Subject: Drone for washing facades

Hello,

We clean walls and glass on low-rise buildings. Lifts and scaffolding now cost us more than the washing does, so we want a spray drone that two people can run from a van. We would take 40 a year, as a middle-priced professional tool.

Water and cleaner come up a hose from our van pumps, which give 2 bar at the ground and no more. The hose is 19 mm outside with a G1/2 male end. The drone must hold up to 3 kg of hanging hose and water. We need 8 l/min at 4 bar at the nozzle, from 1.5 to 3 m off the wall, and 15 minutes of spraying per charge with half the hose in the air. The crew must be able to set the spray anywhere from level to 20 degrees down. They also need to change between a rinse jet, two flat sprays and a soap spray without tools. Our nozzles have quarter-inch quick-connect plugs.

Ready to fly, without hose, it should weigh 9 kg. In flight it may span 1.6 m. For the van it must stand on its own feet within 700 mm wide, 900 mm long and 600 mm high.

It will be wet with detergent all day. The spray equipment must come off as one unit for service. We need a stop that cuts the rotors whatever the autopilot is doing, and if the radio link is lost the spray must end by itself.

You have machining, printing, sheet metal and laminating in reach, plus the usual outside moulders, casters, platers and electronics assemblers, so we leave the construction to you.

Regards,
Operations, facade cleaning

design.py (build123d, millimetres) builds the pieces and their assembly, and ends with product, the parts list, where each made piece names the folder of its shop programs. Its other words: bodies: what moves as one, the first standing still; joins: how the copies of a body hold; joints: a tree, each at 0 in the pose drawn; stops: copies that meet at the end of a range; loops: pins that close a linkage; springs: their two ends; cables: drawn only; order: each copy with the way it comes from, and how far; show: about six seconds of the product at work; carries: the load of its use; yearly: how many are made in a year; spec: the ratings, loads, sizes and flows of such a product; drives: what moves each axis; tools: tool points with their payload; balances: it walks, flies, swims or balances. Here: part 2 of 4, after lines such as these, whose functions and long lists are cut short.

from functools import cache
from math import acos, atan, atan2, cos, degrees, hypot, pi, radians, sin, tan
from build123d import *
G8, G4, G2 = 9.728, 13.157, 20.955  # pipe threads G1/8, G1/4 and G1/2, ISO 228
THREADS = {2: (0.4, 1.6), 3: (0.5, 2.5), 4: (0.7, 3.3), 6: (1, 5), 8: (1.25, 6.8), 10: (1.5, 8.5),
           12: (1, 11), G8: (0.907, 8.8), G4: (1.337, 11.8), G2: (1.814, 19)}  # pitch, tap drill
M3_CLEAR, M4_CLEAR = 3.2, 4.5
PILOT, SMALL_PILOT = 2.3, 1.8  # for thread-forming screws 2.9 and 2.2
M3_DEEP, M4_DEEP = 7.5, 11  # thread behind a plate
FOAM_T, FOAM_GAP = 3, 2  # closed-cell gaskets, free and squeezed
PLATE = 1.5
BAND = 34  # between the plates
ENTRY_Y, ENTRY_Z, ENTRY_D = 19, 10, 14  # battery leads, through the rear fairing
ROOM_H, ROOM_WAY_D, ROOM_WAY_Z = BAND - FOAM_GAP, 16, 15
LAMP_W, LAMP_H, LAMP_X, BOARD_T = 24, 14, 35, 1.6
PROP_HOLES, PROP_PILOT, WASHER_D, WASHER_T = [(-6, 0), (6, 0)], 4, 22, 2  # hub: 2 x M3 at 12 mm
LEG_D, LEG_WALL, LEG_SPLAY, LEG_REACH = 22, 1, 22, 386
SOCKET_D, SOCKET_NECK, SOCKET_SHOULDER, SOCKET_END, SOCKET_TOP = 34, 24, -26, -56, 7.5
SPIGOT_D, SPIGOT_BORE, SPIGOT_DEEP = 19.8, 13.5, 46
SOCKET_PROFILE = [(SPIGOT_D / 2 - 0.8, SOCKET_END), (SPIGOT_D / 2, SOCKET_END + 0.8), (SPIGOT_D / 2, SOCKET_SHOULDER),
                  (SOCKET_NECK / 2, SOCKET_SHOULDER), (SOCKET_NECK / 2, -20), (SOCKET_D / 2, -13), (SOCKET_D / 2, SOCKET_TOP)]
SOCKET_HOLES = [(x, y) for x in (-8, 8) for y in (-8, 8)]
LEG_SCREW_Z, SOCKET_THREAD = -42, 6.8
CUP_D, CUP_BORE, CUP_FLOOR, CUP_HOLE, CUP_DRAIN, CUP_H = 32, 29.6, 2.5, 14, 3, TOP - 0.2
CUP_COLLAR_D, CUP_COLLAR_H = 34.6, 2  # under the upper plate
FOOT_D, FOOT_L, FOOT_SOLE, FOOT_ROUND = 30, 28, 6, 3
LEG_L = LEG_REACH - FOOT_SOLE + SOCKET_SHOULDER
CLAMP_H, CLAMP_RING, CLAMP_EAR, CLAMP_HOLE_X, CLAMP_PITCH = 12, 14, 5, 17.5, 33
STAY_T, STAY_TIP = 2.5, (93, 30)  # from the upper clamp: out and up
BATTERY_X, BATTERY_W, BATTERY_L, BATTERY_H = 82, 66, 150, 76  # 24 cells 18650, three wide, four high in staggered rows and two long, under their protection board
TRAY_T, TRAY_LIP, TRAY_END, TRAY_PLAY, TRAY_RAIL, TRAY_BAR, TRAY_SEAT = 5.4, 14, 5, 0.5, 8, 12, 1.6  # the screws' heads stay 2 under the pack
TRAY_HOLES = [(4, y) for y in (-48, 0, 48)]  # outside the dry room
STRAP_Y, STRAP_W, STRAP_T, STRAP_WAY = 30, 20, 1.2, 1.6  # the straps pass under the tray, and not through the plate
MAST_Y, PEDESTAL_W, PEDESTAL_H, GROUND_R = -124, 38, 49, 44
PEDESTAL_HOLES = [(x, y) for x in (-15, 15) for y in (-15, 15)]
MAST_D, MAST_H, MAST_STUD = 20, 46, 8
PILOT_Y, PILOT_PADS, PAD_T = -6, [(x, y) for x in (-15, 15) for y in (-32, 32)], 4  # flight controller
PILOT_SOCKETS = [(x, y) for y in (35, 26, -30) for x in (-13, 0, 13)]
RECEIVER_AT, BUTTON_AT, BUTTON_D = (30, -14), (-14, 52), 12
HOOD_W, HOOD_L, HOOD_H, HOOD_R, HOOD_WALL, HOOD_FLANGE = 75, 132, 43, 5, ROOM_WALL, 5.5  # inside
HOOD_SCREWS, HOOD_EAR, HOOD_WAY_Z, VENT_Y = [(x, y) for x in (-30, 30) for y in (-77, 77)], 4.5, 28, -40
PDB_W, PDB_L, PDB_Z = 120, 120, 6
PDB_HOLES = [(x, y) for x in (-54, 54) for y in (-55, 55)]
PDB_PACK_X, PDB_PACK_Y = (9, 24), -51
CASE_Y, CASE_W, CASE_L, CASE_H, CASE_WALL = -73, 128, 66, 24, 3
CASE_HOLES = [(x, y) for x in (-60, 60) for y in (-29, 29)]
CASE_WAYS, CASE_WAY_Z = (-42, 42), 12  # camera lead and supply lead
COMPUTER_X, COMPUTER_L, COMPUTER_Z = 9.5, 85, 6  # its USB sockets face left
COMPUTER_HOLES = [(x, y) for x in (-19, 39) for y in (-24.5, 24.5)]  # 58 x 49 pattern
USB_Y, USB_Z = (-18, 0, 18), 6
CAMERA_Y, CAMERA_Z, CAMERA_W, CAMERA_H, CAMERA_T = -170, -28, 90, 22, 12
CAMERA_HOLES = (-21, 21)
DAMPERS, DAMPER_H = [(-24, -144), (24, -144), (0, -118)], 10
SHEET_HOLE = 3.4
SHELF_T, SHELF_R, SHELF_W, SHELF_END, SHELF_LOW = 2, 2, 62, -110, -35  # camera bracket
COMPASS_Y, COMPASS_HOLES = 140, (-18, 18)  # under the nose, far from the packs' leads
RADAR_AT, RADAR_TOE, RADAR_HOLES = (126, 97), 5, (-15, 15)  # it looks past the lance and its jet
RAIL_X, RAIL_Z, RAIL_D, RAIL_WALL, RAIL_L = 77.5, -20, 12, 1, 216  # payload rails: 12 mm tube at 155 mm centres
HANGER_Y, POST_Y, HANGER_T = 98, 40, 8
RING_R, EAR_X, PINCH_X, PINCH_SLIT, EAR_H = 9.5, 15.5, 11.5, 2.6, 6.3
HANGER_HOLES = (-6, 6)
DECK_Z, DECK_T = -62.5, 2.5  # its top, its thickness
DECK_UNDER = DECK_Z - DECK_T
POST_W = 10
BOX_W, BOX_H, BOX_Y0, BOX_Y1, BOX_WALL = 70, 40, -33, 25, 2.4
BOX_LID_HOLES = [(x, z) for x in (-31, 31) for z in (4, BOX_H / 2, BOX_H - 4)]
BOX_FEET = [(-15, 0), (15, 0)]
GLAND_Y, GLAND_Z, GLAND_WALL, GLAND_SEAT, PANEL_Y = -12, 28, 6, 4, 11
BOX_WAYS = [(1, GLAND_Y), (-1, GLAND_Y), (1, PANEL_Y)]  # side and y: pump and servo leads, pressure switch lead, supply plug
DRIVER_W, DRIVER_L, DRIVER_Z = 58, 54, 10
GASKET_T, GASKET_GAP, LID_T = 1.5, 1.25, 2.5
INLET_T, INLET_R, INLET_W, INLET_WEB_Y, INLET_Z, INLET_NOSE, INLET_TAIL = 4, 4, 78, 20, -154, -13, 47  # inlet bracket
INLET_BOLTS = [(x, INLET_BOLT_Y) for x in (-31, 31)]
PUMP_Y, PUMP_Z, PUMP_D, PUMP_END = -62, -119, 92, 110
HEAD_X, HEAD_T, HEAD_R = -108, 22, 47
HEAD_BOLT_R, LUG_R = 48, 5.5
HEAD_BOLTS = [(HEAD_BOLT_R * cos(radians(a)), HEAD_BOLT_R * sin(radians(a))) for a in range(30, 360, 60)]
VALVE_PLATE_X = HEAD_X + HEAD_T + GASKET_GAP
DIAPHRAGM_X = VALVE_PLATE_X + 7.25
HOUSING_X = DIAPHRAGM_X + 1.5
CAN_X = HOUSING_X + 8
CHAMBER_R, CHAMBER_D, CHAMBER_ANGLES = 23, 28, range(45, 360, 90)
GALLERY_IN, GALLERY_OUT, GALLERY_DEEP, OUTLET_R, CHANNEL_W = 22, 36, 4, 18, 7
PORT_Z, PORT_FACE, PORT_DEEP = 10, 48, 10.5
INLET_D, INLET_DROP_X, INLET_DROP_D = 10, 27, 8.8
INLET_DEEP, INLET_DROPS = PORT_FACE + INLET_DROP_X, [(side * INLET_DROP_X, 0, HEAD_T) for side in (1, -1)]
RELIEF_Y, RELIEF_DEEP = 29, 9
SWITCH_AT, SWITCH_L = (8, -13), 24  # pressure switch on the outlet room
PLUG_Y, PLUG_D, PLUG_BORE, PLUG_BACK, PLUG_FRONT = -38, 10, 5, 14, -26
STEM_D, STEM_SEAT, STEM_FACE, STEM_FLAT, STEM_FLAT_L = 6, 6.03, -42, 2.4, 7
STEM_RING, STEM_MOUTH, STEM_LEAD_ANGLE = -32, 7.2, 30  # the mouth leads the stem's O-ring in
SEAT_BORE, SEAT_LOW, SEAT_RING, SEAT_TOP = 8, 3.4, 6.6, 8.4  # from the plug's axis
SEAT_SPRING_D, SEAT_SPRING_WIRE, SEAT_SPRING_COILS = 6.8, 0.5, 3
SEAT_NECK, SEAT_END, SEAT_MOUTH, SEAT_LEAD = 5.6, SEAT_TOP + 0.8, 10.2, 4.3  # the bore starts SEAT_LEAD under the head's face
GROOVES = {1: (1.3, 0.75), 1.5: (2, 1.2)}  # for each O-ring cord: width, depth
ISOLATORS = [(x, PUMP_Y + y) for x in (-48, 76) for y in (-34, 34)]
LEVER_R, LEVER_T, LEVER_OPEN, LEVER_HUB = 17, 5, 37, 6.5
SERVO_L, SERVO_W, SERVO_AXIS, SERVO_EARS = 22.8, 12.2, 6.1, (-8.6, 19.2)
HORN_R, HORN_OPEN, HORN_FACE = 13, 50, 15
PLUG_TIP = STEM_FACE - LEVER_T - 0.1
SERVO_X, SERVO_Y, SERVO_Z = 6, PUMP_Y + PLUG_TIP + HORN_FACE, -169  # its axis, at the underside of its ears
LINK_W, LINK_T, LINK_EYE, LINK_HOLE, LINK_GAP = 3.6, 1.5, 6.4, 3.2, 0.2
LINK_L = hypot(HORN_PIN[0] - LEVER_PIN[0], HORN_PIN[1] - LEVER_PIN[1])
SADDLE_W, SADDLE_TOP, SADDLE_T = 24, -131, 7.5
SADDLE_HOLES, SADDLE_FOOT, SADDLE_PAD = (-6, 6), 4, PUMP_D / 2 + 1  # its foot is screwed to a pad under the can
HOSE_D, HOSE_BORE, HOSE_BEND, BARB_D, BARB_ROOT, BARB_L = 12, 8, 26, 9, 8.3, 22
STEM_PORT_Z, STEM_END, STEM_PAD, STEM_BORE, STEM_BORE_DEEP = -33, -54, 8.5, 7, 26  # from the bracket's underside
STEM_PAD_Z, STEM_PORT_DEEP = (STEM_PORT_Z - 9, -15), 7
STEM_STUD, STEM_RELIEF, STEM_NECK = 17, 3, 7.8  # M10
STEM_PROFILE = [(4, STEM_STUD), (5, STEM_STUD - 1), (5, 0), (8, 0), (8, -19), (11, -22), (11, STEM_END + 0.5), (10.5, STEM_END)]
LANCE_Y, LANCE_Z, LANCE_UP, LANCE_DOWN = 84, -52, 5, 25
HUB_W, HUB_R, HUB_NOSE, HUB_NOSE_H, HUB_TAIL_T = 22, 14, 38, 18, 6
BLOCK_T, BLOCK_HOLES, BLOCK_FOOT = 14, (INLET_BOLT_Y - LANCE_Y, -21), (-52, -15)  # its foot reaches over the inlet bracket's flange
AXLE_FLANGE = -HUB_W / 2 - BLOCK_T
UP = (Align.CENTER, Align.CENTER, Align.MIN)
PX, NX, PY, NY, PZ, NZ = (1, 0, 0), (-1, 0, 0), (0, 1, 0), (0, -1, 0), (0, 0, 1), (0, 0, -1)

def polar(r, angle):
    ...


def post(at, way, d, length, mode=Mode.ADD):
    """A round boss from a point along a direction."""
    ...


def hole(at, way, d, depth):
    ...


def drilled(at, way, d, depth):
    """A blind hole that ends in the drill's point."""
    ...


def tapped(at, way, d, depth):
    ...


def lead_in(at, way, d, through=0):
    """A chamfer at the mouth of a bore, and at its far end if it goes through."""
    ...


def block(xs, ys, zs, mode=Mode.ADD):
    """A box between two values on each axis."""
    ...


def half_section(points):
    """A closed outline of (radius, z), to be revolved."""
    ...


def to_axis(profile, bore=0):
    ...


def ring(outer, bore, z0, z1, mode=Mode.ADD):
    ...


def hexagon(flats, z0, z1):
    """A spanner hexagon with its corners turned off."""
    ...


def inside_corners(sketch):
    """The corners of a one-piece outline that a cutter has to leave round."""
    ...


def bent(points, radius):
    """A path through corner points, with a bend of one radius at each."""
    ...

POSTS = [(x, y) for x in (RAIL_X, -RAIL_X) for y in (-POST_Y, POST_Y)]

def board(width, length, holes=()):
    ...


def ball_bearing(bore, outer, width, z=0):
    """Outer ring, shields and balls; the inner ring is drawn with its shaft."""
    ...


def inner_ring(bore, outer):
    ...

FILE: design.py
def make_propeller_washer():
    with BuildPart() as washer:
        with BuildSketch():
            Circle(WASHER_D / 2)
            with Locations(*PROP_HOLES):
                Circle(M3_CLEAR / 2, mode=Mode.SUBTRACT)
        extrude(amount=WASHER_T)
    return washer.part


# ================================================================ legs
SOCKET_FACE = Plane.XY.rotated((0, LEG_SPLAY, 0))  # lies on the lower plate


def make_leg_socket():
    with BuildPart() as socket:
        revolve(to_axis(SOCKET_PROFILE), Axis.Z)
        split(bisect_by=SOCKET_FACE, keep=Keep.BOTTOM)
        drilled((0, 0, SOCKET_END), PZ, SPIGOT_BORE, SPIGOT_DEEP)
        hole((0, -LEG_D, LEG_SCREW_Z), PY, 3, 2 * LEG_D)
        for place in SOCKET_HOLES:
            tapped(SOCKET_FACE.from_local_coords(place), -SOCKET_FACE.z_dir, 3, SOCKET_THREAD)
    return socket.part


CUP_PROFILE = [(CUP_D / 2, 0), (CUP_D / 2, BAND - CUP_COLLAR_H - 2), (CUP_COLLAR_D / 2, BAND - CUP_COLLAR_H), (CUP_COLLAR_D / 2, BAND),
               (CUP_D / 2, BAND), (CUP_D / 2, CUP_H - 0.4), (CUP_D / 2 - 0.4, CUP_H)]
CUP_DRAIN_Z = CUP_FLOOR + CUP_DRAIN / 2 + 0.3


def make_leg_cup():
    """Stands on the lower plate over a socket, with its rim in the upper plate and its collar under it, so that both plates take the landing."""
    with BuildPart() as cup:
        revolve(to_axis(CUP_PROFILE, CUP_HOLE), Axis.Z)
        hole((0, 0, CUP_FLOOR), PZ, CUP_BORE, CUP_H)
        for x, y in SOCKET_HOLES:
            hole((x, y, 0), PZ, M3_CLEAR, CUP_FLOOR)
        hole((0, 0, CUP_DRAIN_Z), PX, CUP_DRAIN, CUP_D)
    return cup.part


def make_leg():
    with BuildPart() as leg:
        ring(LEG_D, LEG_D - 2 * LEG_WALL, -LEG_L, 0)
        hole((0, -LEG_D, LEG_SCREW_Z - SOCKET_SHOULDER), PY, M3_CLEAR, 2 * LEG_D)
    return leg.part


def make_foot():
    with BuildPart() as foot:
        Cylinder(FOOT_D / 2, FOOT_L, align=UP)
        fillet(foot.edges().sort_by(Axis.Z)[0], FOOT_ROUND)
        chamfer(foot.edges().sort_by(Axis.Z)[-1], 1)
        hole((0, 0, FOOT_SOLE), PZ, LEG_D - 0.6, FOOT_L)
    return foot.part


def make_leg_clamp():
    """One half; its twin is the same piece turned round."""
    seam, reach = STAY_T / 2, CLAMP_HOLE_X + 4
    with BuildPart() as clamp:
        with BuildSketch() as plan:
            Circle(CLAMP_RING)
            Rectangle(2 * reach, 2 * (seam + CLAMP_EAR))
            fillet(inside_corners(plan), 3.2)
            Circle(LEG_D / 2, mode=Mode.SUBTRACT)
            split(bisect_by=Plane.XZ.offset(-seam), keep=Keep.BOTTOM)
        extrude(amount=CLAMP_H / 2, both=True)
        hole((CLAMP_HOLE_X, 0, 0), PY, M3_CLEAR, CLAMP_RING)
        hole((-CLAMP_HOLE_X, 0, 0), PY, 3, CLAMP_RING)
    return clamp.part


STAY_HOLES = [(CLAMP_HOLE_X, 0), (CLAMP_HOLE_X, -CLAMP_PITCH)]


def make_leg_bracket():
    """A three-cornered stay with a slot at its tip for a hose strap."""
    (x, y), edge, low = STAY_TIP, LEG_D / 2 + 1.5, -CLAMP_PITCH - 8
    with BuildPart() as stay:
        with BuildSketch() as side:
            Polygon((edge, low), (edge + 10, low), (x, y - 7), (x, y + 6), (x - 20, y + 3), (x - 22, y - 3), (edge + 10, 8), (edge, 8), align=None)
            fillet(side.vertices(), 2.2)
            with BuildSketch(mode=Mode.SUBTRACT) as window:
                Polygon((edge + 13, low + 9), (x - 13, y - 11), (edge + 13, 4), align=None)
                fillet(window.vertices(), 2.2)
            with Locations((x - 9, y)):
                SlotOverall(10, 3.4, rotation=9, mode=Mode.SUBTRACT)
            with Locations(*STAY_HOLES):
                Circle(SHEET_HOLE / 2, mode=Mode.SUBTRACT)
        extrude(amount=STAY_T)
    return stay.part


# ================================================================ equipment on the body
def make_battery():
    with BuildPart() as pack:
        Box(BATTERY_W, BATTERY_L, BATTERY_H, align=UP)
        fillet(pack.edges(), 3.5)
        with BuildSketch(Plane.XZ.offset(BATTERY_L / 2)):  # the leads leave from a recess in the end cap
            with Locations((0, BATTERY_H / 2 + 3)):
                RectangleRounded(BATTERY_W - 16, BATTERY_H - 20, 4)
        extrude(amount=-2, mode=Mode.SUBTRACT)
        for y in (-BATTERY_L / 2 + 16, BATTERY_L / 2 - 17):  # seams of the end caps
            with BuildSketch(Plane.XZ.offset(y)):
                with Locations((0, BATTERY_H / 2)):
                    Rectangle(BATTERY_W + 2, BATTERY_H + 2)
                    RectangleRounded(BATTERY_W - 1.2, BATTERY_H - 1.2, 3, mode=Mode.SUBTRACT)
            extrude(amount=1, mode=Mode.SUBTRACT)
    return pack.part


def make_battery_tray():
    """A ladder that is screwed down through its three bars; +x is outboard."""
    half_w, half_l, bars = BATTERY_W / 2 + TRAY_PLAY, BATTERY_L / 2 + TRAY_PLAY, [y for _, y in TRAY_HOLES]
    with BuildPart() as tray:
        with BuildSketch():
            Rectangle(BATTERY_W - 1, 2 * half_l + 2)
            edges = [-half_l + TRAY_BAR / 2, *(y + way * TRAY_BAR / 2 for y in bars for way in (-1, 1)), half_l - TRAY_BAR / 2]
            for y0, y1 in zip(edges[::2], edges[1::2]):
                with Locations((0, (y0 + y1) / 2)):
                    RectangleRounded(BATTERY_W - 1 - 2 * TRAY_RAIL, y1 - y0, 1.2, mode=Mode.SUBTRACT)
        extrude(amount=TRAY_T)
        for way in (-1, 1):
            block((-11, 11), (way * half_l, way * (half_l + TRAY_END)), (0, TRAY_LIP))
            for side in (-1, 1):
                block((side * (half_w - 2), side * half_w), (way * 44, way * 67), (0, TRAY_T))
            for x in (half_w, -half_w - 3):
                with BuildSketch(Plane.YZ.offset(x)) as lip:
                    Polygon((way * 44, 0), (way * 67, 0), (way * 67, TRAY_LIP), (way * 52, TRAY_LIP), align=None)
                    fillet(lip.vertices().group_by(Axis.Y)[-1], 3)
                extrude(amount=3, dir=PX)
            with Locations((0, way * STRAP_Y, 0)):
                Box(BATTERY_W, STRAP_W + 1, STRAP_WAY, align=UP, mode=Mode.SUBTRACT)
        for x, y in TRAY_HOLES:
            hole((x, y, 0), PZ, SHEET_HOLE, TRAY_T)
            hole((x, y, TRAY_SEAT), PZ, 6.4, TRAY_T)
    return tray.part


def make_battery_strap():
    """Closed round the pack and its tray; z = 0 is the roof of its way under the tray."""
    high = TRAY_T - STRAP_WAY + BATTERY_H
    with BuildPart() as strap:
        with BuildSketch(Plane.XZ) as loop:
            with Locations((0, high / 2)):
                Rectangle(BATTERY_W + 2 * STRAP_T, high + 2 * STRAP_T)
                fillet(loop.vertices().group_by(Axis.Y)[-1], 3.5 + STRAP_T)
                with BuildSketch(mode=Mode.SUBTRACT) as inside:
                    with Locations((0, high / 2)):
                        Rectangle(BATTERY_W, high)
                    fillet(inside.vertices().group_by(Axis.Y)[-1], 3.5)
        extrude(amount=STRAP_W / 2, both=True)
    return strap.part


def make_battery_plug():
    """A mated anti-spark pair in its sleeve."""
    with BuildPart() as plug:
        with BuildSketch():
            SlotOverall(21, 11)
        extrude(amount=15, both=True)
        chamfer(plug.edges().group_by(Axis.Z)[0] + plug.edges().group_by(Axis.Z)[-1], 1.5)
        with BuildSketch():
            SlotOverall(22.5, 12.5)
        extrude(amount=4, both=True)
    return plug.part


def make_pedestal():
    with BuildPart() as pedestal:
        with BuildSketch():
            RectangleRounded(PEDESTAL_W, PEDESTAL_W, 4)
            for turn in (0, 90):  # the corners stay solid, for the screws
                RectangleRounded(PEDESTAL_W - 4, PEDESTAL_W - 16, 2, rotation=turn, mode=Mode.SUBTRACT)
        extrude(amount=PEDESTAL_H)
        for x, y in PEDESTAL_HOLES:
            hole((x, y, 0), PZ, PILOT, 9)
            hole((x, y, PEDESTAL_H), NZ, PILOT, 9)
        with BuildSketch(Plane.XZ):  # cable way
            Polygon((-6, 0), (6, 0), (6, 12), (0, 19), (-6, 12), align=None)
        extrude(amount=PEDESTAL_W, both=True, mode=Mode.SUBTRACT)
    return pedestal.part


def make_aerial_plate():
    with BuildPart() as plate:
        with BuildSketch() as outline:
            RegularPolygon(GROUND_R, 6, rotation=30)
            fillet(outline.vertices(), 2)
            Circle(MAST_STUD / 2 + 0.2, mode=Mode.SUBTRACT)
            with Locations(*PEDESTAL_HOLES):
                Circle(M3_CLEAR / 2, mode=Mode.SUBTRACT)
        extrude(amount=PLATE)
    return plate.part


def make_satellite_aerial():
    r = MAST_D / 2
    with BuildPart() as aerial:
        revolve(to_axis([(MAST_STUD / 2, -9), (MAST_STUD / 2, 0), (r + 0.6, 0), (r + 0.6, 12), (r, 13), (r, MAST_H - 1.5), (r - 1.5, MAST_H)]), Axis.Z)
    return aerial.part


def aerial_base():
    with BuildPart() as base:
        add(hexagon(8, 0, 4))
        post((0, 0, 0), NZ, 6, 7)
        post((0, 0, 4), PZ, 6, 4)
    return base.part


def make_link_aerial():
    with BuildPart() as aerial:
        add(aerial_base())
        revolve(to_axis([(2.6, 8), (2.6, 17), (3.2, 17), (3.2, 22), (1.5, 24), (1.5, 34)]), Axis.Z)
    return aerial.part


def make_control_aerial():
    with BuildPart() as aerial:
        add(aerial_base())
        post((0, 0, 8), PZ, 5, 20)
        with Locations((0, 0, 28)):
            Sphere(3.6)
        post((0, 0, 28), (0, -1, -0.15), 3.4, 32)
    return aerial.part


def cased(width, length, height, corner):
    """The case of a bought module, standing on z = 0."""
    with BuildPart() as case:
        with BuildSketch():
            RectangleRounded(width, length, corner)
        extrude(amount=height)
        chamfer(case.edges().group_by(Axis.Z)[-1], 0.8)
    return case.part


def make_flight_controller():
    with BuildPart() as pilot:
        add(cased(44, 84, 16, 4))
        with Locations((0, 0, 15)):
            add(cased(38, 38, 20, 3))  # the damped inertial unit
        with Locations((0, 0, 16)):
            with Locations(*PILOT_SOCKETS):
                Box(10, 4.5, 8, mode=Mode.SUBTRACT)  # keyed sockets
    return pilot.part


def make_damping_pad():
    with BuildPart() as pad:
        Box(12, 12, PAD_T, align=UP)
    return pad.part


def make_receiver():
    return cased(12, 40, 24, 2)


def make_buzzer():
    with BuildPart() as buzzer:
        add(cased(12, 14, 18, 2))
        hole((0, 0, 18), NZ, 2, 3)
    return buzzer.part


def hood_plan(beyond):
    """The hood's room from above, made wider all round."""
    with BuildSketch() as plan:
        RectangleRounded(HOOD_W + 2 * beyond, HOOD_L + 2 * beyond, HOOD_R + beyond)
    return plan.sketch


def make_hood():
    """Covers the flight controller, the radio and the fuses' window; z = 0 is the upper plate, on which its four ears stop."""
    with BuildPart() as hood:
        extrude(Plane.XY.offset(FOAM_GAP) * hood_plan(HOOD_WALL), HOOD_H + HOOD_WALL - FOAM_GAP)
        fillet(hood.edges().group_by(Axis.Z)[-1], HOOD_WALL)
        with BuildSketch(Plane.XY.offset(FOAM_GAP)):
            add(hood_plan(HOOD_FLANGE))
            with Locations(*((x, 0) for x in {x for x, _ in HOOD_SCREWS})):
                SlotCenterToCenter(2 * HOOD_SCREWS[-1][1], 11, rotation=90)
        extrude(amount=HOOD_EAR - FOAM_GAP)
        extrude(hood_plan(0), HOOD_H, mode=Mode.SUBTRACT)
        for x, y in HOOD_SCREWS:
            post((x, y, 0), PZ, 8, FOAM_GAP)
            hole((x, y, 0), PZ, SHEET_HOLE, HOOD_EAR)
        hole((*BUTTON_AT, HOOD_H), PZ, BUTTON_D + 0.2, HOOD_WALL)
        hole((0, -HOOD_L / 2, HOOD_WAY_Z), NY, ROOM_WAY_D, HOOD_WALL)
        hole((-HOOD_W / 2, VENT_Y, HOOD_WAY_Z), NX, 4, HOOD_WALL)  # the barometer breathes through a membrane
    return hood.part


def make_hood_gasket():
    with BuildPart() as gasket:
        extrude(hood_plan(HOOD_FLANGE) - hood_plan(0), FOAM_T)
    return gasket.part


def make_vent_patch():
    with BuildPart() as patch:
        Cylinder(5, 0.3, align=UP)
    return patch.part


def make_compass():
    with BuildPart() as compass:
        add(cased(52, 20, 26, 3))
        for x in COMPASS_HOLES:
            hole((x, 0, 0), PZ, 3, 7.5)
    return compass.part


def make_safety_button():
    with BuildPart() as button:
        revolve(to_axis([(4, -16), (4, -12), (BUTTON_D / 2, -12), (BUTTON_D / 2, 0), (7.5, 0), (7, 2), (4.5, 2), (4.5, 3.5)]), Axis.Z)
    return button.part


def make_power_board():
    with BuildPart() as power:
        add(board(PDB_W, PDB_L, PDB_HOLES))
        for x in PDB_PACK_X:
            for side in (-1, 1):
                hole((side * x, PDB_PACK_Y, 0), PZ, 4.4, BOARD_T)  # for the packs' leads
    return power.part


def make_board_standoff():
    with BuildPart() as standoff:
        add(hexagon(5.5, 0, PDB_Z))
        post((0, 0, 0), NZ, 3, 8)
        hole((0, 0, PDB_Z), NZ, 3, 5)
    return standoff.part


def case_room(beyond=0):
    """The case's room from above, made wider all round; its corners stay solid, for the screws."""
    with BuildSketch() as room:
        for width, length in ((CASE_W - 2 * CASE_WALL, CASE_L - 22), (CASE_W - 21, CASE_L - 2 * CASE_WALL)):
            RectangleRounded(width + 2 * beyond, length + 2 * beyond, 2 + beyond)
    return room.sketch


def make_computer_case():
    """Screwed from below to the lower plate, which is its lid; four bosses set the squeeze of the gasket."""
    with BuildPart() as case:
        with BuildSketch():
            RectangleRounded(CASE_W, CASE_L, 4)
        extrude(amount=CASE_H - FOAM_GAP)
        chamfer(case.edges().group_by(Axis.Z)[0], 1)
        extrude(Plane.XY.offset(2) * case_room(), CASE_H, mode=Mode.SUBTRACT)
        for x, y in CASE_HOLES:
            post((x, y, CASE_H), NZ, 6.4, FOAM_GAP)
            hole((x, y, 0), PZ, SHEET_HOLE, CASE_H)
        for x, y in COMPUTER_HOLES:
            post((COMPUTER_X + x, y, 2), PZ, 5.5, COMPUTER_Z - 2)
            hole((COMPUTER_X + x, y, COMPUTER_Z), NZ, SMALL_PILOT, COMPUTER_Z - 0.6)
        for x in CASE_WAYS:
            hole((x, -CASE_L / 2, CASE_WAY_Z), PY, ENTRY_D, CASE_WALL)
    return case.part


def make_case_gasket():
    with BuildPart() as gasket:
        extrude(case_room(CASE_WALL) - case_room(), FOAM_T)
    return gasket.part


def make_computer():
    with BuildPart() as computer:
        with BuildSketch():
            RectangleRounded(COMPUTER_L, 56, 3)
            with Locations(*COMPUTER_HOLES):
                Circle(1.35, mode=Mode.SUBTRACT)
        extrude(amount=BOARD_T)
        for y in USB_Y:
            block((-COMPUTER_L / 2, 17 - COMPUTER_L / 2), (y - 7, y + 7), (BOARD_T, 10.5))
            block((-COMPUTER_L / 2, 9 - COMPUTER_L / 2), (y - 6.05, y + 6.05), (USB_Z - 2.3, USB_Z + 2.3), Mode.SUBTRACT)  # USB A
        block((-15.4, 35.4), (-27, -22), (BOARD_T, 9))  # header, 2 x 20 pins
        block((2, 22), (-10, 10), (BOARD_T, 4))
        with Locations((12, 0, 4)):
            with GridLocations(4.5, 0, 5, 1):  # heat sink
                Box(1.5, 20, 7, align=UP)
    return computer.part


def make_computer_plug():
    """The angled USB A plug of the camera's lead; x = 0 is the socket's face."""
    with BuildPart() as plug:
        block((-15, 0), (-8, 8), (-4, 4))
        fillet(plug.edges().filter_by(Axis.Y).group_by(Axis.X)[0], 2.5)
        block((0, 8.5), (-6, 6), (-2.25, 2.25))
    return plug.part


def make_camera():
    """Its face lies on z = 0 and looks along +z."""
    with BuildPart() as camera:
        with BuildSketch():
            RectangleRounded(CAMERA_W, CAMERA_H, 4.5)
        extrude(amount=-CAMERA_T)
        with BuildSketch():
            RectangleRounded(CAMERA_W - 3.6, CAMERA_H - 3.6, 3)
        extrude(amount=-1.5, mode=Mode.SUBTRACT)
        for x in CAMERA_HOLES:
            hole((x, 0, -CAMERA_T), PZ, 3, 5)
    return camera.part


def make_camera_face():
    with BuildPart() as face:
        with BuildSketch():
            RectangleRounded(CAMERA_W - 3.6, CAMERA_H - 3.6, 3)
        extrude(amount=-1.5)
        for x in (-19, 35):
            with Locations((x, 0, -0.8)):
                Cone(4.5, 6.5, 0.8, align=UP, mode=Mode.SUBTRACT)
                Cone(3.5, 2, 0.7, align=UP)
    return face.part


def make_camera_plug():
    with BuildPart() as plug:
        with Locations((-CAMERA_W / 2 - 8, 0, -CAMERA_T / 2)):
            Box(16, 13, 8)
        fillet(plug.edges().filter_by(Axis.X), 2.5)
    return plug.part


def make_damper():
    with BuildPart() as damper:
        revolve(to_axis([(5, 0), (5, 2), (4.2, DAMPER_H / 2), (5, DAMPER_H - 2), (5, DAMPER_H)]), Axis.Z)
        hole((0, 0, 0), PZ, 3, 4.5)
        hole((0, 0, DAMPER_H), NZ, 3, 4.5)
    return damper.part


SHELF_Y, SHELF_Z = CAMERA_Y + CAMERA_T, -PLATE - DAMPER_H
SHELF_PATH = [(SHELF_END, SHELF_Z - SHELF_T / 2), (SHELF_Y + SHELF_T / 2, SHELF_Z - SHELF_T / 2), (SHELF_Y + SHELF_T / 2, SHELF_LOW)]


def sheet_strip(points, width, thick, radius):
    """A strip of sheet along x, bent through the (y, z) corners of its middle line."""
    path = bent([(0, y, z) for y, z in points], radius + thick / 2)
    with BuildPart() as strip:
        with BuildSketch(Plane(path @ 0, x_dir=PX, z_dir=path % 0)):
            Rectangle(width, thick)
        sweep(path=path)
    return strip.part


def make_camera_bracket():
    with BuildPart() as bracket:
        add(sheet_strip(SHELF_PATH, SHELF_W, SHELF_T, SHELF_R))
        for x, y in DAMPERS:
            hole((x, y, SHELF_Z), NZ, SHEET_HOLE, SHELF_T)
        for x in CAMERA_HOLES:
            hole((x, SHELF_Y, CAMERA_Z), PY, SHEET_HOLE, SHELF_T)
    return bracket.part


def make_radar():
    with BuildPart() as radar:
        add(cased(44, 16, 26, 3))
        with BuildSketch(Plane.XZ.offset(8)):  # radome
            with Locations((0, 14)):
                RectangleRounded(36, 18, 3)
        extrude(amount=1.5)
        for x in RADAR_HOLES:
            hole((x, 0, 0), PZ, 3, 7.5)
    return radar.part


# ================================================================ payload frame
def make_rail():
    with BuildPart() as rail:
        ring(RAIL_D, RAIL_D - 2 * RAIL_WALL, -RAIL_L / 2, RAIL_L / 2)
    return rail.part


HANGER_STEM, POST_STEM = (2 * RING_R, -RAIL_Z - PLATE), (POST_W, RAIL_Z - DECK_Z)  # width, length


def clamp_outline(width, length):
    """A ring with an ear opposite its stem, so that a key reaches the pinch screw from the aircraft's side."""
    with BuildSketch() as side:
        Circle(RING_R)
        with Locations((EAR_X / 2, 0)):
            Rectangle(EAR_X, 2 * EAR_H)
        with Locations((-length / 2, 0)):
            Rectangle(length, width)
        fillet(inside_corners(side), 2.2)
    return side.sketch


def rail_clamp(stem):
    """Slit, and pinched on a rail that runs along z."""
    with BuildPart() as clamp:
        with BuildSketch():
            add(clamp_outline(*stem))
            Circle(RAIL_D / 2, mode=Mode.SUBTRACT)
            with Locations((EAR_X, 0)):
                Rectangle(2 * EAR_X, PINCH_SLIT, mode=Mode.SUBTRACT)
        extrude(amount=HANGER_T / 2, both=True)
        hole((PINCH_X, 0, 0), NY, M3_CLEAR, RING_R)
        hole((PINCH_X, 0, 0), PY, 3, RING_R)
        lead_in((0, 0, -HANGER_T / 2), PZ, RAIL_D, HANGER_T)
    return clamp.part


def make_rail_hanger():
    with BuildPart() as hanger:
        add(rail_clamp(HANGER_STEM))
        for y in HANGER_HOLES:
            tapped((-HANGER_STEM[1], y, 0), PX, 3, M3_DEEP)
    return hanger.part


def make_deck_post():
    with BuildPart() as leg:
        add(rail_clamp(POST_STEM))
        tapped((-POST_STEM[1], 0, 0), PX, 4, M4_DEEP)
    return leg.part


BLOCK_X = -HUB_W / 2 - BLOCK_T / 2
BLOCK_SCREWS = [(BLOCK_X, LANCE_Y + y) for y in BLOCK_HOLES]
FLANGE_HOLES = [*INLET_BOLTS, BLOCK_SCREWS[0]]
DECK_M4, DECK_M3 = POSTS + ISOLATORS + INLET_BOLTS + BLOCK_SCREWS, BOX_FEET


def make_payload_deck():
    side, front, back, tongue = RAIL_X + 8.5, POST_Y + 9, PUMP_Y - 43, LANCE_Y + BLOCK_FOOT[1] + 1
    with BuildPart() as deck:
        with BuildSketch() as plan:
            Polygon((side, back), (side, front), (BLOCK_X + 10, front), (BLOCK_X + 10, tongue), (BLOCK_X - 10, tongue), (BLOCK_X - 22, front),
                    (-side, front), (-side, -front), (-58, -front - 6), (-58, back), align=None)
            fillet(plan.vertices(), 4)
            for x, y, width, length in ((14, -68, 104, 52), (0, -21, 60, 24), (-58, 2, 26, 40), (59, 2, 26, 40)):
                with Locations((x, y)):
                    RectangleRounded(width, length, 6, mode=Mode.SUBTRACT)
            for places, d in ((DECK_M4, M4_CLEAR), (DECK_M3, SHEET_HOLE)):
                with Locations(*places):
                    Circle(d / 2, mode=Mode.SUBTRACT)
        extrude(amount=DECK_T)
    return deck.part


def box_outline(hollow=False, screw=M3_CLEAR):
    """The driver box from behind, with its six screws."""
    with BuildSketch() as outline:
        with Locations((0, BOX_H / 2)):
            RectangleRounded(BOX_W, BOX_H, 4)
        if hollow:
            add(box_room(), mode=Mode.SUBTRACT)
        if screw:
            with Locations(*BOX_LID_HOLES):
                Circle(screw / 2, mode=Mode.SUBTRACT)
    return outline.sketch


def box_room():
    with BuildSketch() as room:
        with Locations((0, BOX_H / 2)):
            Rectangle(BOX_W - 2 * GLAND_WALL - 4, BOX_H - 2 * BOX_WALL - 1.2)
    return room.sketch


def make_driver_box():
    """Open to the rear; the board slides into two grooves."""
    depth, inner = BOX_Y1 - BOX_Y0, BOX_W / 2 - GLAND_WALL - 2
    with BuildPart() as box:
        with BuildSketch(Plane.XZ.offset(-BOX_Y1)):
            add(box_outline(screw=0))
        extrude(amount=depth)
        with BuildSketch(Plane.XZ.offset(BOX_WALL - BOX_Y1)):
            add(box_room())
            with Locations((0, DRIVER_Z + BOARD_T / 2)):
                Rectangle(DRIVER_W + 0.5, BOARD_T + 0.4)
        extrude(amount=depth, mode=Mode.SUBTRACT)
        for x, y in BOX_FEET:
            block((x - 3.5, x + 3.5), (y - 5, BOX_Y1 - 1), (1, DRIVER_Z - 1.5))
            hole((x, y, 0), PZ, PILOT, 7.5)
        for x, z in BOX_LID_HOLES:
            hole((x, BOX_Y0, z), PY, PILOT, 11)
        for side, y in BOX_WAYS:
            hole((side * inner, y, GLAND_Z), (side, 0, 0), 12.6, GLAND_WALL + 2)
            with BuildSketch(Plane.YZ.offset(side * (BOX_W / 2 - GLAND_SEAT))):
                with Locations((y, GLAND_Z)):
                    RegularPolygon(15.6 / 2, 6, major_radius=False)  # holds the lock nut against turning
            extrude(amount=-side * GLAND_WALL, mode=Mode.SUBTRACT)
    return box.part


def make_driver_lid():
    with BuildPart() as lid:
        extrude(box_outline(), LID_T)
    return lid.part


def make_lid_gasket():
    with BuildPart() as gasket:
        extrude(box_outline(hollow=True), GASKET_T)
    return gasket.part


def make_driver_board():
    return board(DRIVER_W, DRIVER_L)


def make_backup_capacitor():
    return cased(21, 11, 24, 2)


def make_cable_gland():
    with BuildPart() as gland:
        add(hexagon(15, 0, 3.5))
        add(hexagon(15, 5.5, 14))
        revolve(to_axis([(6, -8), (6, 14), (7, 14), (6.5, 17), (5, 19)]), Axis.Z)
        hole((0, 0, -8), PZ, 6.6, 27)
    return gland.part


PANEL_FACE, SUPPLY_ELBOW, SUPPLY_TAIL = 8, 26, 24  # the socket's nut begins here; the socket's cable leaves sideways


def make_supply_plug():
    """M12 panel plug, L-coded; z = 0 is the wall's outer face."""
    with BuildPart() as plug:
        add(hexagon(15, 0, 4))
        revolve(to_axis([(6, -8), (6, 4), (5.2, 4), (5.2, PANEL_FACE - 2), (6, PANEL_FACE - 2), (6, PANEL_FACE + 7)]), Axis.Z)
        hole((0, 0, PANEL_FACE + 7), NZ, 8.3, 8)
    return plug.part


def make_supply_socket():
    """The angled end of the spray unit's lead, with its coupling nut; in the coordinates of the plug."""
    with BuildPart() as socket:
        revolve(to_axis([(8, PANEL_FACE), (8, PANEL_FACE + 10), (7, PANEL_FACE + 10), (7, SUPPLY_ELBOW + 5), (5, SUPPLY_ELBOW + 7)]), Axis.Z)
        post((0, 0, SUPPLY_ELBOW), PX, 11, SUPPLY_TAIL)
        ring(12, 8.2, PANEL_FACE, PANEL_FACE + 8, Mode.SUBTRACT)
    return socket.part


INLET_PATH = [(INLET_TAIL, DECK_UNDER - INLET_T / 2), (INLET_WEB_Y + INLET_T / 2, DECK_UNDER - INLET_T / 2),
              (INLET_WEB_Y + INLET_T / 2, INLET_Z + INLET_T / 2), (INLET_NOSE, INLET_Z + INLET_T / 2)]
INLET_WINDOW, INLET_HOLE = (-119, 20, 38, 8), 10.5  # window: height, width, length, corner


def make_inlet_bracket():
    """Carries the hose's weight to the deck, clear of the pump."""
    with BuildPart() as bracket:
        add(sheet_strip(INLET_PATH, INLET_W, INLET_T, INLET_R))
        for x, y in FLANGE_HOLES:
            hole((x, y, DECK_UNDER), NZ, M4_CLEAR, INLET_T)
        hole((0, 0, INLET_Z), PZ, INLET_HOLE, INLET_T)
        with BuildSketch(Plane.XZ.offset(-INLET_WEB_Y)):
            with Locations((0, INLET_WINDOW[0])):
                RectangleRounded(*INLET_WINDOW[1:])
        extrude(amount=-INLET_T, mode=Mode.SUBTRACT)
    return bracket.part


# ================================================================ pump: z is the aircraft's x, and y is up
def lugged(r):
    with BuildSketch() as outline:
        Circle(r)
        with Locations(*HEAD_BOLTS):
            Circle(LUG_R)
    return outline.sketch

def head_outline():
    with BuildSketch() as outline:
        add(lugged(HEAD_R))
        with Locations((PORT_FACE / 2, -18.5)):
            RectangleRounded(PORT_FACE, 61, 3)
        with Locations((STEM_FACE / 2, PLUG_Y + 6)):
            RectangleRounded(-STEM_FACE, 28, 3)
        fillet(inside_corners(outline), 4.2)
    return outline.sketch


def galleries():
    """The outlet room with its channel to the shut-off and relief valves, and an inlet gallery on each side of it."""
    with BuildSketch() as rooms:
        Circle(OUTLET_R)
        with Locations((0, (PLUG_Y + RELIEF_Y) / 2)):
            SlotCenterToCenter(RELIEF_Y - PLUG_Y, CHANNEL_W, rotation=90)
        for turn in (0, 180):
            SlotArc(Edge.make_circle((GALLERY_IN + GALLERY_OUT) / 2, start_angle=turn - 55, end_angle=turn + 55), GALLERY_OUT - GALLERY_IN)
    return rooms.sketch


def seat_mouth():
    with BuildPart() as mouth:
        revolve(to_axis([(SEAT_BORE / 2, 0), (SEAT_MOUTH / 2, (SEAT_MOUTH - SEAT_BORE) / 2), (SEAT_MOUTH / 2, SEAT_LEAD)]), Axis.Z)
    return mouth.part


def make_pump_head():
    with BuildPart() as head:
        extrude(head_outline(), HEAD_T)
        with BuildSketch(Plane.XY.offset(HEAD_T)):
            add(galleries())
        extrude(amount=-GALLERY_DEEP, mode=Mode.SUBTRACT)
        for x, y in HEAD_BOLTS:
            hole((x, y, 0), PZ, M4_CLEAR, HEAD_T)
        for y in (0, PLUG_Y):
            tapped((PORT_FACE, y, PORT_Z), NX, G4, PORT_DEEP)
        drilled((PORT_FACE, 0, PORT_Z), NX, INLET_D, INLET_DEEP)
        for place in INLET_DROPS:
            drilled(place, NZ, INLET_DROP_D, HEAD_T - PORT_Z)
        hole((PLUG_FRONT, PLUG_Y, PORT_Z), PX, PLUG_D, PORT_FACE - PLUG_FRONT)
        hole((PLUG_FRONT, PLUG_Y, PORT_Z), NX, STEM_SEAT, PLUG_FRONT - STEM_FACE)
        hole((0, PLUG_Y, PORT_Z), PZ, SEAT_BORE, HEAD_T)
        with Locations((0, PLUG_Y, HEAD_T - SEAT_LEAD)):  # leads the seat's O-ring in, clear of the channel's edges
            add(seat_mouth(), mode=Mode.SUBTRACT)
        hole((0, RELIEF_Y, 0), PZ, G8, RELIEF_DEEP)
        hole((0, RELIEF_Y, 0), PZ, THREADS[G8][1], HEAD_T)
        tapped((*SWITCH_AT, 0), PZ, G8, RELIEF_DEEP)
        hole((*SWITCH_AT, 0), PZ, M4_CLEAR, HEAD_T)
        with Locations(Plane((PLUG_FRONT, PLUG_Y, PORT_Z), z_dir=NX).location):
            Cone(STEM_MOUTH / 2, STEM_SEAT / 2, (STEM_MOUTH - STEM_SEAT) / 2 / tan(radians(STEM_LEAD_ANGLE)), align=UP, mode=Mode.SUBTRACT)
    return head.part


def make_head_gasket():
    with BuildPart() as gasket:
        with BuildSketch():
            add(lugged(HEAD_R))
            add(galleries(), mode=Mode.SUBTRACT)
            with Locations(*HEAD_BOLTS):
                Circle(M4_CLEAR / 2, mode=Mode.SUBTRACT)
        extrude(amount=GASKET_T)
    return gasket.part


def pump_layer(z0, z1, screw=M4_CLEAR):
    with BuildPart() as layer:
        with BuildSketch(Plane.XY.offset(z0)):
            add(lugged(HEAD_R))
            with Locations(*HEAD_BOLTS):
                Circle(screw / 2, mode=Mode.SUBTRACT)
        extrude(amount=z1 - z0)
    return layer.part


def make_valve_plate():
    with BuildPart() as plate:
        add(pump_layer(VALVE_PLATE_X, DIAPHRAGM_X))
        for a in CHAMBER_ANGLES:
            hole((*polar(CHAMBER_R, a), DIAPHRAGM_X), NZ, CHAMBER_D, 4.5)
            for r, turn, d in ((29, 0, 2), (29, -6.5, 3), (29, 6.5, 3), (13, 0, 5.5)):  # stem, two inlets, outlet
                hole((*polar(r, a + turn), VALVE_PLATE_X), PZ, d, 4)
        hole((0, 0, VALVE_PLATE_X), PZ, 2, 3)
        hole((0, 0, DIAPHRAGM_X), NZ, 5, 4.5)
    return plate.part


def umbrella(d):
    """A rubber check valve on its stem, lifted by the flow."""
    with BuildPart() as valve:
        revolve(to_axis([(0.8, -4), (1.6, -2.75), (1, -2.75), (1, 0.3), (d / 2, 1.2), (d / 2, 1.7), (1.5, 2)]), Axis.Z)
    return valve.part


def make_inlet_valve():
    return umbrella(11)


def make_outlet_valve():
    return umbrella(33)


def make_diaphragm():
    with BuildPart() as diaphragm:
        add(pump_layer(DIAPHRAGM_X, HOUSING_X))
        for a in CHAMBER_ANGLES:
            hole((*polar(CHAMBER_R, a), DIAPHRAGM_X), PZ, 6, HOUSING_X - DIAPHRAGM_X)
    return diaphragm.part


def make_wobble_plate():
    with BuildPart() as plate:
        ring(62, 26.4, HOUSING_X + 10, HOUSING_X + 14)
        ring(34, 26.4, HOUSING_X + 8, HOUSING_X + 18)
        for a in CHAMBER_ANGLES:
            post((*polar(CHAMBER_R, a), HOUSING_X), PZ, 12, 11)
            post((*polar(CHAMBER_R, a), HOUSING_X), NZ, 6, HOUSING_X - DIAPHRAGM_X)
            post((*polar(CHAMBER_R, a), DIAPHRAGM_X), NZ, 17, 1)
    return plate.part


PUMP_BEARINGS = (HOUSING_X + 24, HOUSING_X + 52)  # two 608, 8 x 22 x 7
PUMP_STACK, PUMP_STACK_H, PUMP_TEETH, PUMP_POLES = HOUSING_X + 40, 15, 12, 14  # a brushless outrunner, 62 x 15
PUMP_SPIGOT, PUMP_BELL_D, CAN_WALL = 28, 70, 1
CONTROLLER_X, CONTROLLER_W = (10, 100), 60
PUMP_LEAD_X, PUMP_LEAD_ANGLE = -8, 140


def make_drive_housing():
    r, wall = PUMP_D / 2 - CAN_WALL, PUMP_BEARINGS[0]
    with BuildPart() as housing:
        add(pump_layer(HOUSING_X, CAN_X, screw=4))
        ring(2 * r, 22, CAN_X, wall + 2.5)
        hole((0, 0, HOUSING_X + 3), PZ, 2 * r - 3.6, wall - HOUSING_X - 3)
        ring(PUMP_SPIGOT, 22, wall, PUMP_BEARINGS[1] + 7)
        for a in CHAMBER_ANGLES:
            hole((*polar(CHAMBER_R, a), HOUSING_X), PZ, CHAMBER_D - 2, 3)
    return housing.part


def make_pump_can():
    """Keeps the spray from the motor and its controller, and cools both."""
    r, foot = PUMP_D / 2, DECK_UNDER - PUMP_Z - 8
    xs = [x for x, _ in ISOLATORS]
    with BuildPart() as can:
        ring(PUMP_D, PUMP_D - 2 * CAN_WALL, CAN_X, PUMP_END - 1.5)
        with BuildSketch(Plane.XZ.offset(-foot + 0.5)):
            with Locations((0, (min(xs) + max(xs)) / 2)):
                RectangleRounded(84, max(xs) - min(xs) + 18, 8)
                RectangleRounded(60, max(xs) - min(xs) - 34, 8, mode=Mode.SUBTRACT)
            with Locations(*((y - PUMP_Y, x) for x, y in ISOLATORS)):
                Circle(4, mode=Mode.SUBTRACT)
        extrude(amount=-2)
        block((-4, 4), (-SADDLE_PAD, 8.5 - SADDLE_PAD), (SERVO_X - SADDLE_W / 2, SERVO_X + SADDLE_W / 2))
        for x in SADDLE_HOLES:
            hole((0, -SADDLE_PAD, SERVO_X + x), PY, 3, 7)
        hole((*polar(r + 1, PUMP_LEAD_ANGLE), PUMP_LEAD_X), (*polar(-1, PUMP_LEAD_ANGLE), 0), 7, 4)  # its leads are potted here
    return can.part


def make_pump_cap():
    r, bore = PUMP_D / 2, PUMP_D / 2 - CAN_WALL
    with BuildPart() as cap:
        revolve(half_section([(0, PUMP_END), (r - 1, PUMP_END), (r, PUMP_END - 1), (r, PUMP_END - 1.5), (bore, PUMP_END - 1.5), (bore, PUMP_END - 8), (bore - 2, PUMP_END - 8),
                              (bore - 2, PUMP_END - 2.5), (0, PUMP_END - 2.5)]), Axis.Z)
        with BuildSketch(Plane.XY.offset(PUMP_END)):  # recess for the breather's membrane
            with Locations((0, -20)):
                SlotOverall(16, 4, rotation=90)
        extrude(amount=-1, mode=Mode.SUBTRACT)
        for way in (-1, 1):  # rails for the controller
            block((way * CONTROLLER_W / 2, way * (CONTROLLER_W / 2 - 4)), (-4, 0), (sum(CONTROLLER_X) / 2, PUMP_END - 2))
    return cap.part


def make_pump_controller():
    """Ramps the motor up, limits its current, and stops it when the pulse ends."""
    with BuildPart() as controller:
        block((-CONTROLLER_W / 2, CONTROLLER_W / 2), (0, BOARD_T), CONTROLLER_X)
        block((-20, 20), (BOARD_T, 5), (CONTROLLER_X[0] + 36, CONTROLLER_X[0] + 66))  # three half bridges under a heat spreader
        for x in (-14, 14):
            post((x, BOARD_T + 6, CONTROLLER_X[0] + 4), PZ, 12.5, 25)
    return controller.part


def make_pump_stator():
    with BuildPart() as stator:
        with BuildSketch(Plane.XY.offset(PUMP_STACK)):
            Circle(19)
            with PolarLocations(23.8, PUMP_TEETH):
                Rectangle(10.4, 5)
            with PolarLocations(29.6, PUMP_TEETH):
                Rectangle(1.6, 12)
            Circle(PUMP_SPIGOT / 2, mode=Mode.SUBTRACT)
        extrude(amount=PUMP_STACK_H)
    return stator.part


def make_pump_windings():
    with BuildPart() as windings:
        with Locations((0, 0, PUMP_STACK + PUMP_STACK_H / 2)):
            with PolarLocations(24, PUMP_TEETH):
                Box(9, 8.4, PUMP_STACK_H + 3.4)
                Box(9, 5, PUMP_STACK_H, mode=Mode.SUBTRACT)
        ring(43, 40, PUMP_STACK - 2.2, PUMP_STACK - 1.2)  # the links between the coils
    return windings.part


def make_pump_magnet():
    r = PUMP_BELL_D / 2 - 1.5
    with BuildPart() as magnets:
        with BuildSketch(Plane.XY.offset(PUMP_STACK)):
            Circle(r)
            Circle(r - 0.6, mode=Mode.SUBTRACT)
            with PolarLocations(r - 1.25, PUMP_POLES):
                Rectangle(1.5, 11)
        extrude(amount=PUMP_STACK_H)
    return magnets.part


def make_pump_armature():
    """The bell with its shaft."""
    r, end = PUMP_BELL_D / 2, PUMP_BEARINGS[1] + 8
    with BuildPart() as armature:
        revolve(half_section([(0, HOUSING_X + 7), (4, HOUSING_X + 7), (4, end), (r - 1.5, end), (r - 1.5, PUMP_STACK - 1), (r, PUMP_STACK - 1), (r, end + 1.5), (0, end + 1.5)]), Axis.Z)
        for z in PUMP_BEARINGS:
            post((0, 0, z), PZ, inner_ring(8, 22), 7)
        post((0, 0, PUMP_BEARINGS[0] - 1), PZ, 14, 0.95)
        post((0, 0, PUMP_BEARINGS[1] + 7.05), PZ, 14, 1)
        with Locations(Location((0, 0, HOUSING_X + 13), (3, 0, 0))):  # wobble cam and its bearing
            Cylinder(12.9, 8)
    return armature.part


def make_pump_bearing():
    return ball_bearing(8, 22, 7)


def make_isolator():
    """z = 0 is the deck's underside; its waist sits in the pump's foot."""
    with BuildPart() as isolator:
        revolve(to_axis([(6.5, 0), (6.5, -6.5), (4, -6.5), (4, -8.5), (6.5, -8.5), (6.5, -11)], 4.3), Axis.Z)
    return isolator.part


# ================================================================ shut-off valve
def ring_groove(d, z, cord):
    width, deep = GROOVES[cord]
    ring(d + 1, d - 2 * deep, z - width / 2, z + width / 2, Mode.SUBTRACT)


PLUG_SHAFT, STEM_SHAFT = PLUG_D - 0.05, STEM_D - 0.06
PLUG_PROFILE = [(STEM_SHAFT / 2 - 0.4, PLUG_TIP), (STEM_SHAFT / 2, PLUG_TIP + 0.4), (STEM_SHAFT / 2, PLUG_FRONT + 0.05), (PLUG_SHAFT / 2 - 0.5, PLUG_FRONT + 0.05),
                (PLUG_SHAFT / 2, PLUG_FRONT + 0.55), (PLUG_SHAFT / 2, PLUG_BACK)]
PLUG_PORT, PLUG_PORT_D, PLUG_DEEP = (*polar(1, 90 - LEVER_OPEN), 0), 4.5, PLUG_BACK + 3


def make_valve_plug():
    """Water enters its side and leaves through its end."""
    with BuildPart() as plug:
        revolve(to_axis(PLUG_PROFILE), Axis.Z)
        ring_groove(STEM_SHAFT, STEM_RING, 1)
        drilled((0, 0, PLUG_BACK), NZ, PLUG_BORE, PLUG_DEEP)
        hole((0, 0, 0), PLUG_PORT, PLUG_PORT_D, PLUG_D)
        block((-STEM_D, STEM_D), (STEM_FLAT, STEM_D), (PLUG_TIP, PLUG_TIP + STEM_FLAT_L), Mode.SUBTRACT)
    return plug.part


SEAT_D, SEAT_SINK = SEAT_BORE - 0.05, (PLUG_D - PLUG_SHAFT) / 2
SEAT_PROFILE = [(SEAT_D / 2, SEAT_LOW), (SEAT_D / 2, SEAT_TOP - 0.3), (SEAT_D / 2 - 0.3, SEAT_TOP), (SEAT_NECK / 2, SEAT_TOP), (SEAT_NECK / 2, SEAT_END)]
SEAT_SPRING_L = HEAD_T + GASKET_GAP - PORT_Z - SEAT_TOP + SEAT_SINK


def make_valve_seat():
    """A saddle that its spring and the water press on the plug; z = 0 is the plug's axis."""
    with BuildPart() as seat:
        revolve(to_axis(SEAT_PROFILE, PLUG_PORT_D), Axis.Z)
        ring_groove(SEAT_D, SEAT_RING, 1)
        hole((-SEAT_D, 0, 0), PX, PLUG_D, 2 * SEAT_D)
    return seat.part


def make_seat_spring():
    """As fitted; the water passes between its coils."""
    wire, high = SEAT_SPRING_WIRE, SEAT_SPRING_L - 1.2 * SEAT_SPRING_WIRE
    coil = Helix(high / SEAT_SPRING_COILS, high, (SEAT_SPRING_D - wire) / 2, center=(0, 0, 0.6 * wire))
    with BuildPart() as spring:
        with BuildSketch(Plane(coil @ 0, z_dir=coil % 0)):
            Circle(wire / 2)
        sweep(path=coil, is_frenet=True)
        for z in (0, SEAT_SPRING_L - 0.8 * wire):  # closed ends
            ring(SEAT_SPRING_D + 0.1, SEAT_SPRING_D - 2 * wire - 0.1, z, z + 0.8 * wire)
    return spring.part


def make_valve_lever():
    with BuildPart() as lever:
        with BuildSketch():
            Circle(LEVER_HUB)
            with Locations((-LEVER_R, 0)):
                Circle(LINK_EYE / 2)
            half = degrees(acos((LEVER_HUB - LINK_EYE / 2) / LEVER_R))
            (u, v), (p, q) = polar(LEVER_HUB, half), polar(LINK_EYE / 2, half)
            Polygon((-u, -v), (-u, v), (-LEVER_R - p, q), (-LEVER_R - p, -q), align=None)
            Circle(STEM_D / 2, mode=Mode.SUBTRACT)
        extrude(amount=LEVER_T)
        hole((-LEVER_R, 0, 0), PZ, 2, LEVER_T)
        hole((0, 0, LEVER_T / 2), PY, 3, LEVER_HUB)
        lead_in((0, 0, 0), PZ, STEM_D, LEVER_T)
    return lever.part


def make_valve_link():
    with BuildPart() as link:
        with BuildSketch() as plan:
            Rectangle(LINK_L, LINK_W)
            with GridLocations(LINK_L, 0, 2, 1):
                Circle(LINK_EYE / 2)
            fillet(inside_corners(plan), 2)
            with GridLocations(LINK_L, 0, 2, 1):
                Circle(LINK_HOLE / 2, mode=Mode.SUBTRACT)
        extrude(amount=LINK_T)
    return link.part


def make_link_screw():
    """A shoulder screw; z = 0 is where its shoulder seats."""
    high = LINK_T + 2 * LINK_GAP
    with BuildPart() as screw:
        revolve(to_axis([(0.8, -3), (1, -2.7), (1, 0), (1.5, 0), (1.5, high), (2.5, high), (2.5, high + 1.6)]), Axis.Z)
        key_socket(1.5, high + 1.6, 1.1)
    return screw.part


def make_servo_case():
    """z = 0 is the underside of its ears, and z is the output's axis."""
    mid = SERVO_L / 2 - SERVO_AXIS
    with BuildPart() as case:
        with BuildSketch(Plane.XY.offset(-15.9)):
            with Locations((mid, 0)):
                RectangleRounded(SERVO_L, SERVO_W, 0.6)
        extrude(amount=22.7)
        with BuildSketch():
            with Locations((mid, 0)):
                RectangleRounded(32.3, SERVO_W, 1)
            with Locations(*((x, 0) for x in SERVO_EARS)):
                Circle(1.15, mode=Mode.SUBTRACT)
        extrude(amount=2.5)
        post((0, 0, 6.8), PZ, 11.6, 4)
        post((6.6, 0, 6.8), PZ, 5.6, 4)
        hole((0, 0, 10.8), NZ, 4.9, 4)
    return case.part


def make_servo_horn():
    with BuildPart() as horn:
        post((0, 0, 6.8), PZ, 4.8, 5)
        with BuildSketch(Plane.XY.offset(HORN_FACE)):
            Circle(6.2)
            with Locations((HORN_R / 2, 0)):
                SlotCenterToCenter(HORN_R, 6)
            with Locations((HORN_R, 0)):
                Circle(1, mode=Mode.SUBTRACT)
        extrude(amount=-3.6)
        hole((0, 0, HORN_FACE), NZ, 5, 1)
    return horn.part


def make_servo_saddle():
    """Lies against the pump's can, and is screwed to the pad under it; in the coordinates of the servo."""
    pump_y, pump_z = PUMP_Z - SERVO_Z, SERVO_Y - PUMP_Y
    low, mid, pad = 9.5, SERVO_L / 2 - SERVO_AXIS, PUMP_Z - SERVO_Z - SADDLE_PAD
    with BuildPart() as saddle:
        with BuildSketch(Plane.YZ):
            Polygon((low, -SADDLE_T), (SADDLE_TOP - SERVO_Z, -SADDLE_T), (SADDLE_TOP - SERVO_Z, HORN_FACE + 0.5), (low, HORN_FACE + 0.5), align=None)
        extrude(amount=SADDLE_W / 2, both=True)
        block((-SADDLE_W / 2, mid + 17.5), (-9, low + 1), (-SADDLE_T, 0))
        block((-SADDLE_W / 2, -SERVO_AXIS - 0.2), (-9, low), (pump_z + 5, -SADDLE_T))  # web beside the servo
        block((-SADDLE_W / 2, SADDLE_W / 2), (pad - SADDLE_FOOT, pad), (pump_z - 5, pump_z + 14))
        hole((-SADDLE_W, pump_y, pump_z), PX, PUMP_D + 0.3, 2 * SADDLE_W)
        block((mid - SERVO_L / 2 - 0.2, mid + SERVO_L / 2 + 0.2), (-SERVO_W / 2 - 0.2, SERVO_W / 2 + 0.2), (-SADDLE_T, 0), Mode.SUBTRACT)
        for x in SERVO_EARS:
            hole((x, 0, 0), NZ, SMALL_PILOT, SADDLE_T + 0.5)
        for x in SADDLE_HOLES:
            hole((x, pad, pump_z), NY, M3_CLEAR, SADDLE_FOOT)
    return saddle.part


# ================================================================ water line
def barbs(start):
    """Outline of a hose tail from z = start."""
    steps = [start + BARB_L * (0.2 + 0.2 * k) for k in range(5)]
    return [(BARB_ROOT / 2, start), *(p for z in steps[:-1] for p in ((BARB_ROOT / 2, z), (BARB_D / 2, z))), (HOSE_BORE / 2 - 0.1, steps[-1])]


def hose_fitting(thread, length, flats, high):
    with BuildPart() as fitting:
        add(hexagon(flats, 0, high))
        post((0, 0, 0), NZ, thread, length)
        revolve(to_axis(barbs(high)), Axis.Z)
        hole((0, 0, -length), PZ, 6, length + high + BARB_L)
    return fitting.part


def make_feed_tail():
    return hose_fitting(G8, 5, 14, 5)


def make_outlet_tail():
    return hose_fitting(G4, 8, 17, 6)


ELBOW_RISE = -PUMP_Y - PORT_FACE


def make_inlet_elbow():
    with BuildPart() as tail:
        revolve(to_axis(barbs(7)), Axis.Z)
    with BuildPart() as elbow:
        post((0, 0, 0), NZ, G4, 8)
        Box(14, 14, ELBOW_RISE + 6, align=UP)
        chamfer(elbow.edges().group_by(Axis.Z)[-1], 2)
        with Locations(Location((0, 0, ELBOW_RISE), (0, 90, 0))):
            add(tail.part)
        hole((0, 0, -8), PZ, 7, ELBOW_RISE + 11)
        hole((0, 0, ELBOW_RISE), PX, 6, 7 + BARB_L)
    return elbow.part


def hose(points, radius=HOSE_BEND, d=HOSE_D, bore=HOSE_BORE):
    path = bent(points, radius)
    with BuildPart() as length:
        with BuildSketch(Plane(path @ 0, z_dir=path % 0)):
            Circle(d / 2)
            Circle(bore / 2, mode=Mode.SUBTRACT)
        sweep(path=path)
    return length.part


PORT_X, PORT_Y = HEAD_X + PORT_Z, PUMP_Y + PORT_FACE
FEED_PATH = [(STEM_PAD + 6, 0, INLET_Z + STEM_PORT_Z), (63, 0, INLET_Z + STEM_PORT_Z), (63, 0, PUMP_Z), (PORT_X + 8, 0, PUMP_Z)]
DELIVERY_PATH = [(PORT_X, PORT_Y + 7, PUMP_Z + PLUG_Y), (PORT_X, 30, PUMP_Z + PLUG_Y), (PORT_X, LANCE_Y, -104),
                 (PORT_X, LANCE_Y, LANCE_Z), (AXLE_FLANGE - 4, LANCE_Y, LANCE_Z)]
DRAIN_PATH = [(HEAD_X - 15, PUMP_Y, PUMP_Z + RELIEF_Y), (-182, PUMP_Y, PUMP_Z + RELIEF_Y), (-254, PUMP_Y, -57)]


def make_feed_hose():
    return hose(FEED_PATH)


def make_delivery_hose():
    return hose(DELIVERY_PATH)


def make_drain_tube():
    return hose(DRAIN_PATH, 190, 23, 18)


def hose_clip(d, width):
    with BuildPart() as clip:
        ring(d + 1, d - 0.2, -width / 2, width / 2)
        block((d / 2 + 0.2, d / 2 + 2.5), (-2, 2), (-width / 2, width / 2))
    return clip.part


def make_hose_clip():
    return hose_clip(HOSE_D, 6)


def make_drain_clip():
    return hose_clip(23, 9)


def make_relief_valve():
    """On the pump's outlet: shut below 7 bar, the pump's rating."""
    with BuildPart() as valve:
        add(hexagon(19, 0, 14))
        revolve(to_axis([(G8 / 2, -7), (G8 / 2, 0), (9.3, 0), (9.3, 26), (9.7, 26), (8.8, 31)]), Axis.Z)
        hole((0, 0, -7), PZ, 5, 10)
        hole((0, 0, 12), PZ, 13, 19)
    return valve.part


def make_pressure_switch():
    """Breaks the pump's pulse line above 6.5 bar, so that a shut valve or a blocked nozzle stops the pump."""
    with BuildPart() as switch:
        add(hexagon(17, 0, 7))
        revolve(to_axis([(G8 / 2, -7), (G8 / 2, 0), (8, 0), (8, SWITCH_L - 5), (3.5, SWITCH_L - 2), (3.5, SWITCH_L)]), Axis.Z)
        hole((0, 0, -7), PZ, 3, 9)
    return switch.part


def make_inlet_stem():
    with BuildPart() as stem:
        revolve(to_axis(STEM_PROFILE), Axis.Z)
        ring(12, STEM_NECK, 0, STEM_RELIEF, Mode.SUBTRACT)
        tapped((0, 0, STEM_END), PZ, G4, PORT_DEEP)
        drilled((0, 0, STEM_END), PZ, STEM_BORE, STEM_BORE_DEEP)
        block((STEM_PAD, 12), (-12, 12), STEM_PAD_Z, Mode.SUBTRACT)
        tapped((STEM_PAD, 0, STEM_PORT_Z), NX, G8, STEM_PORT_DEEP)
    return stem.part
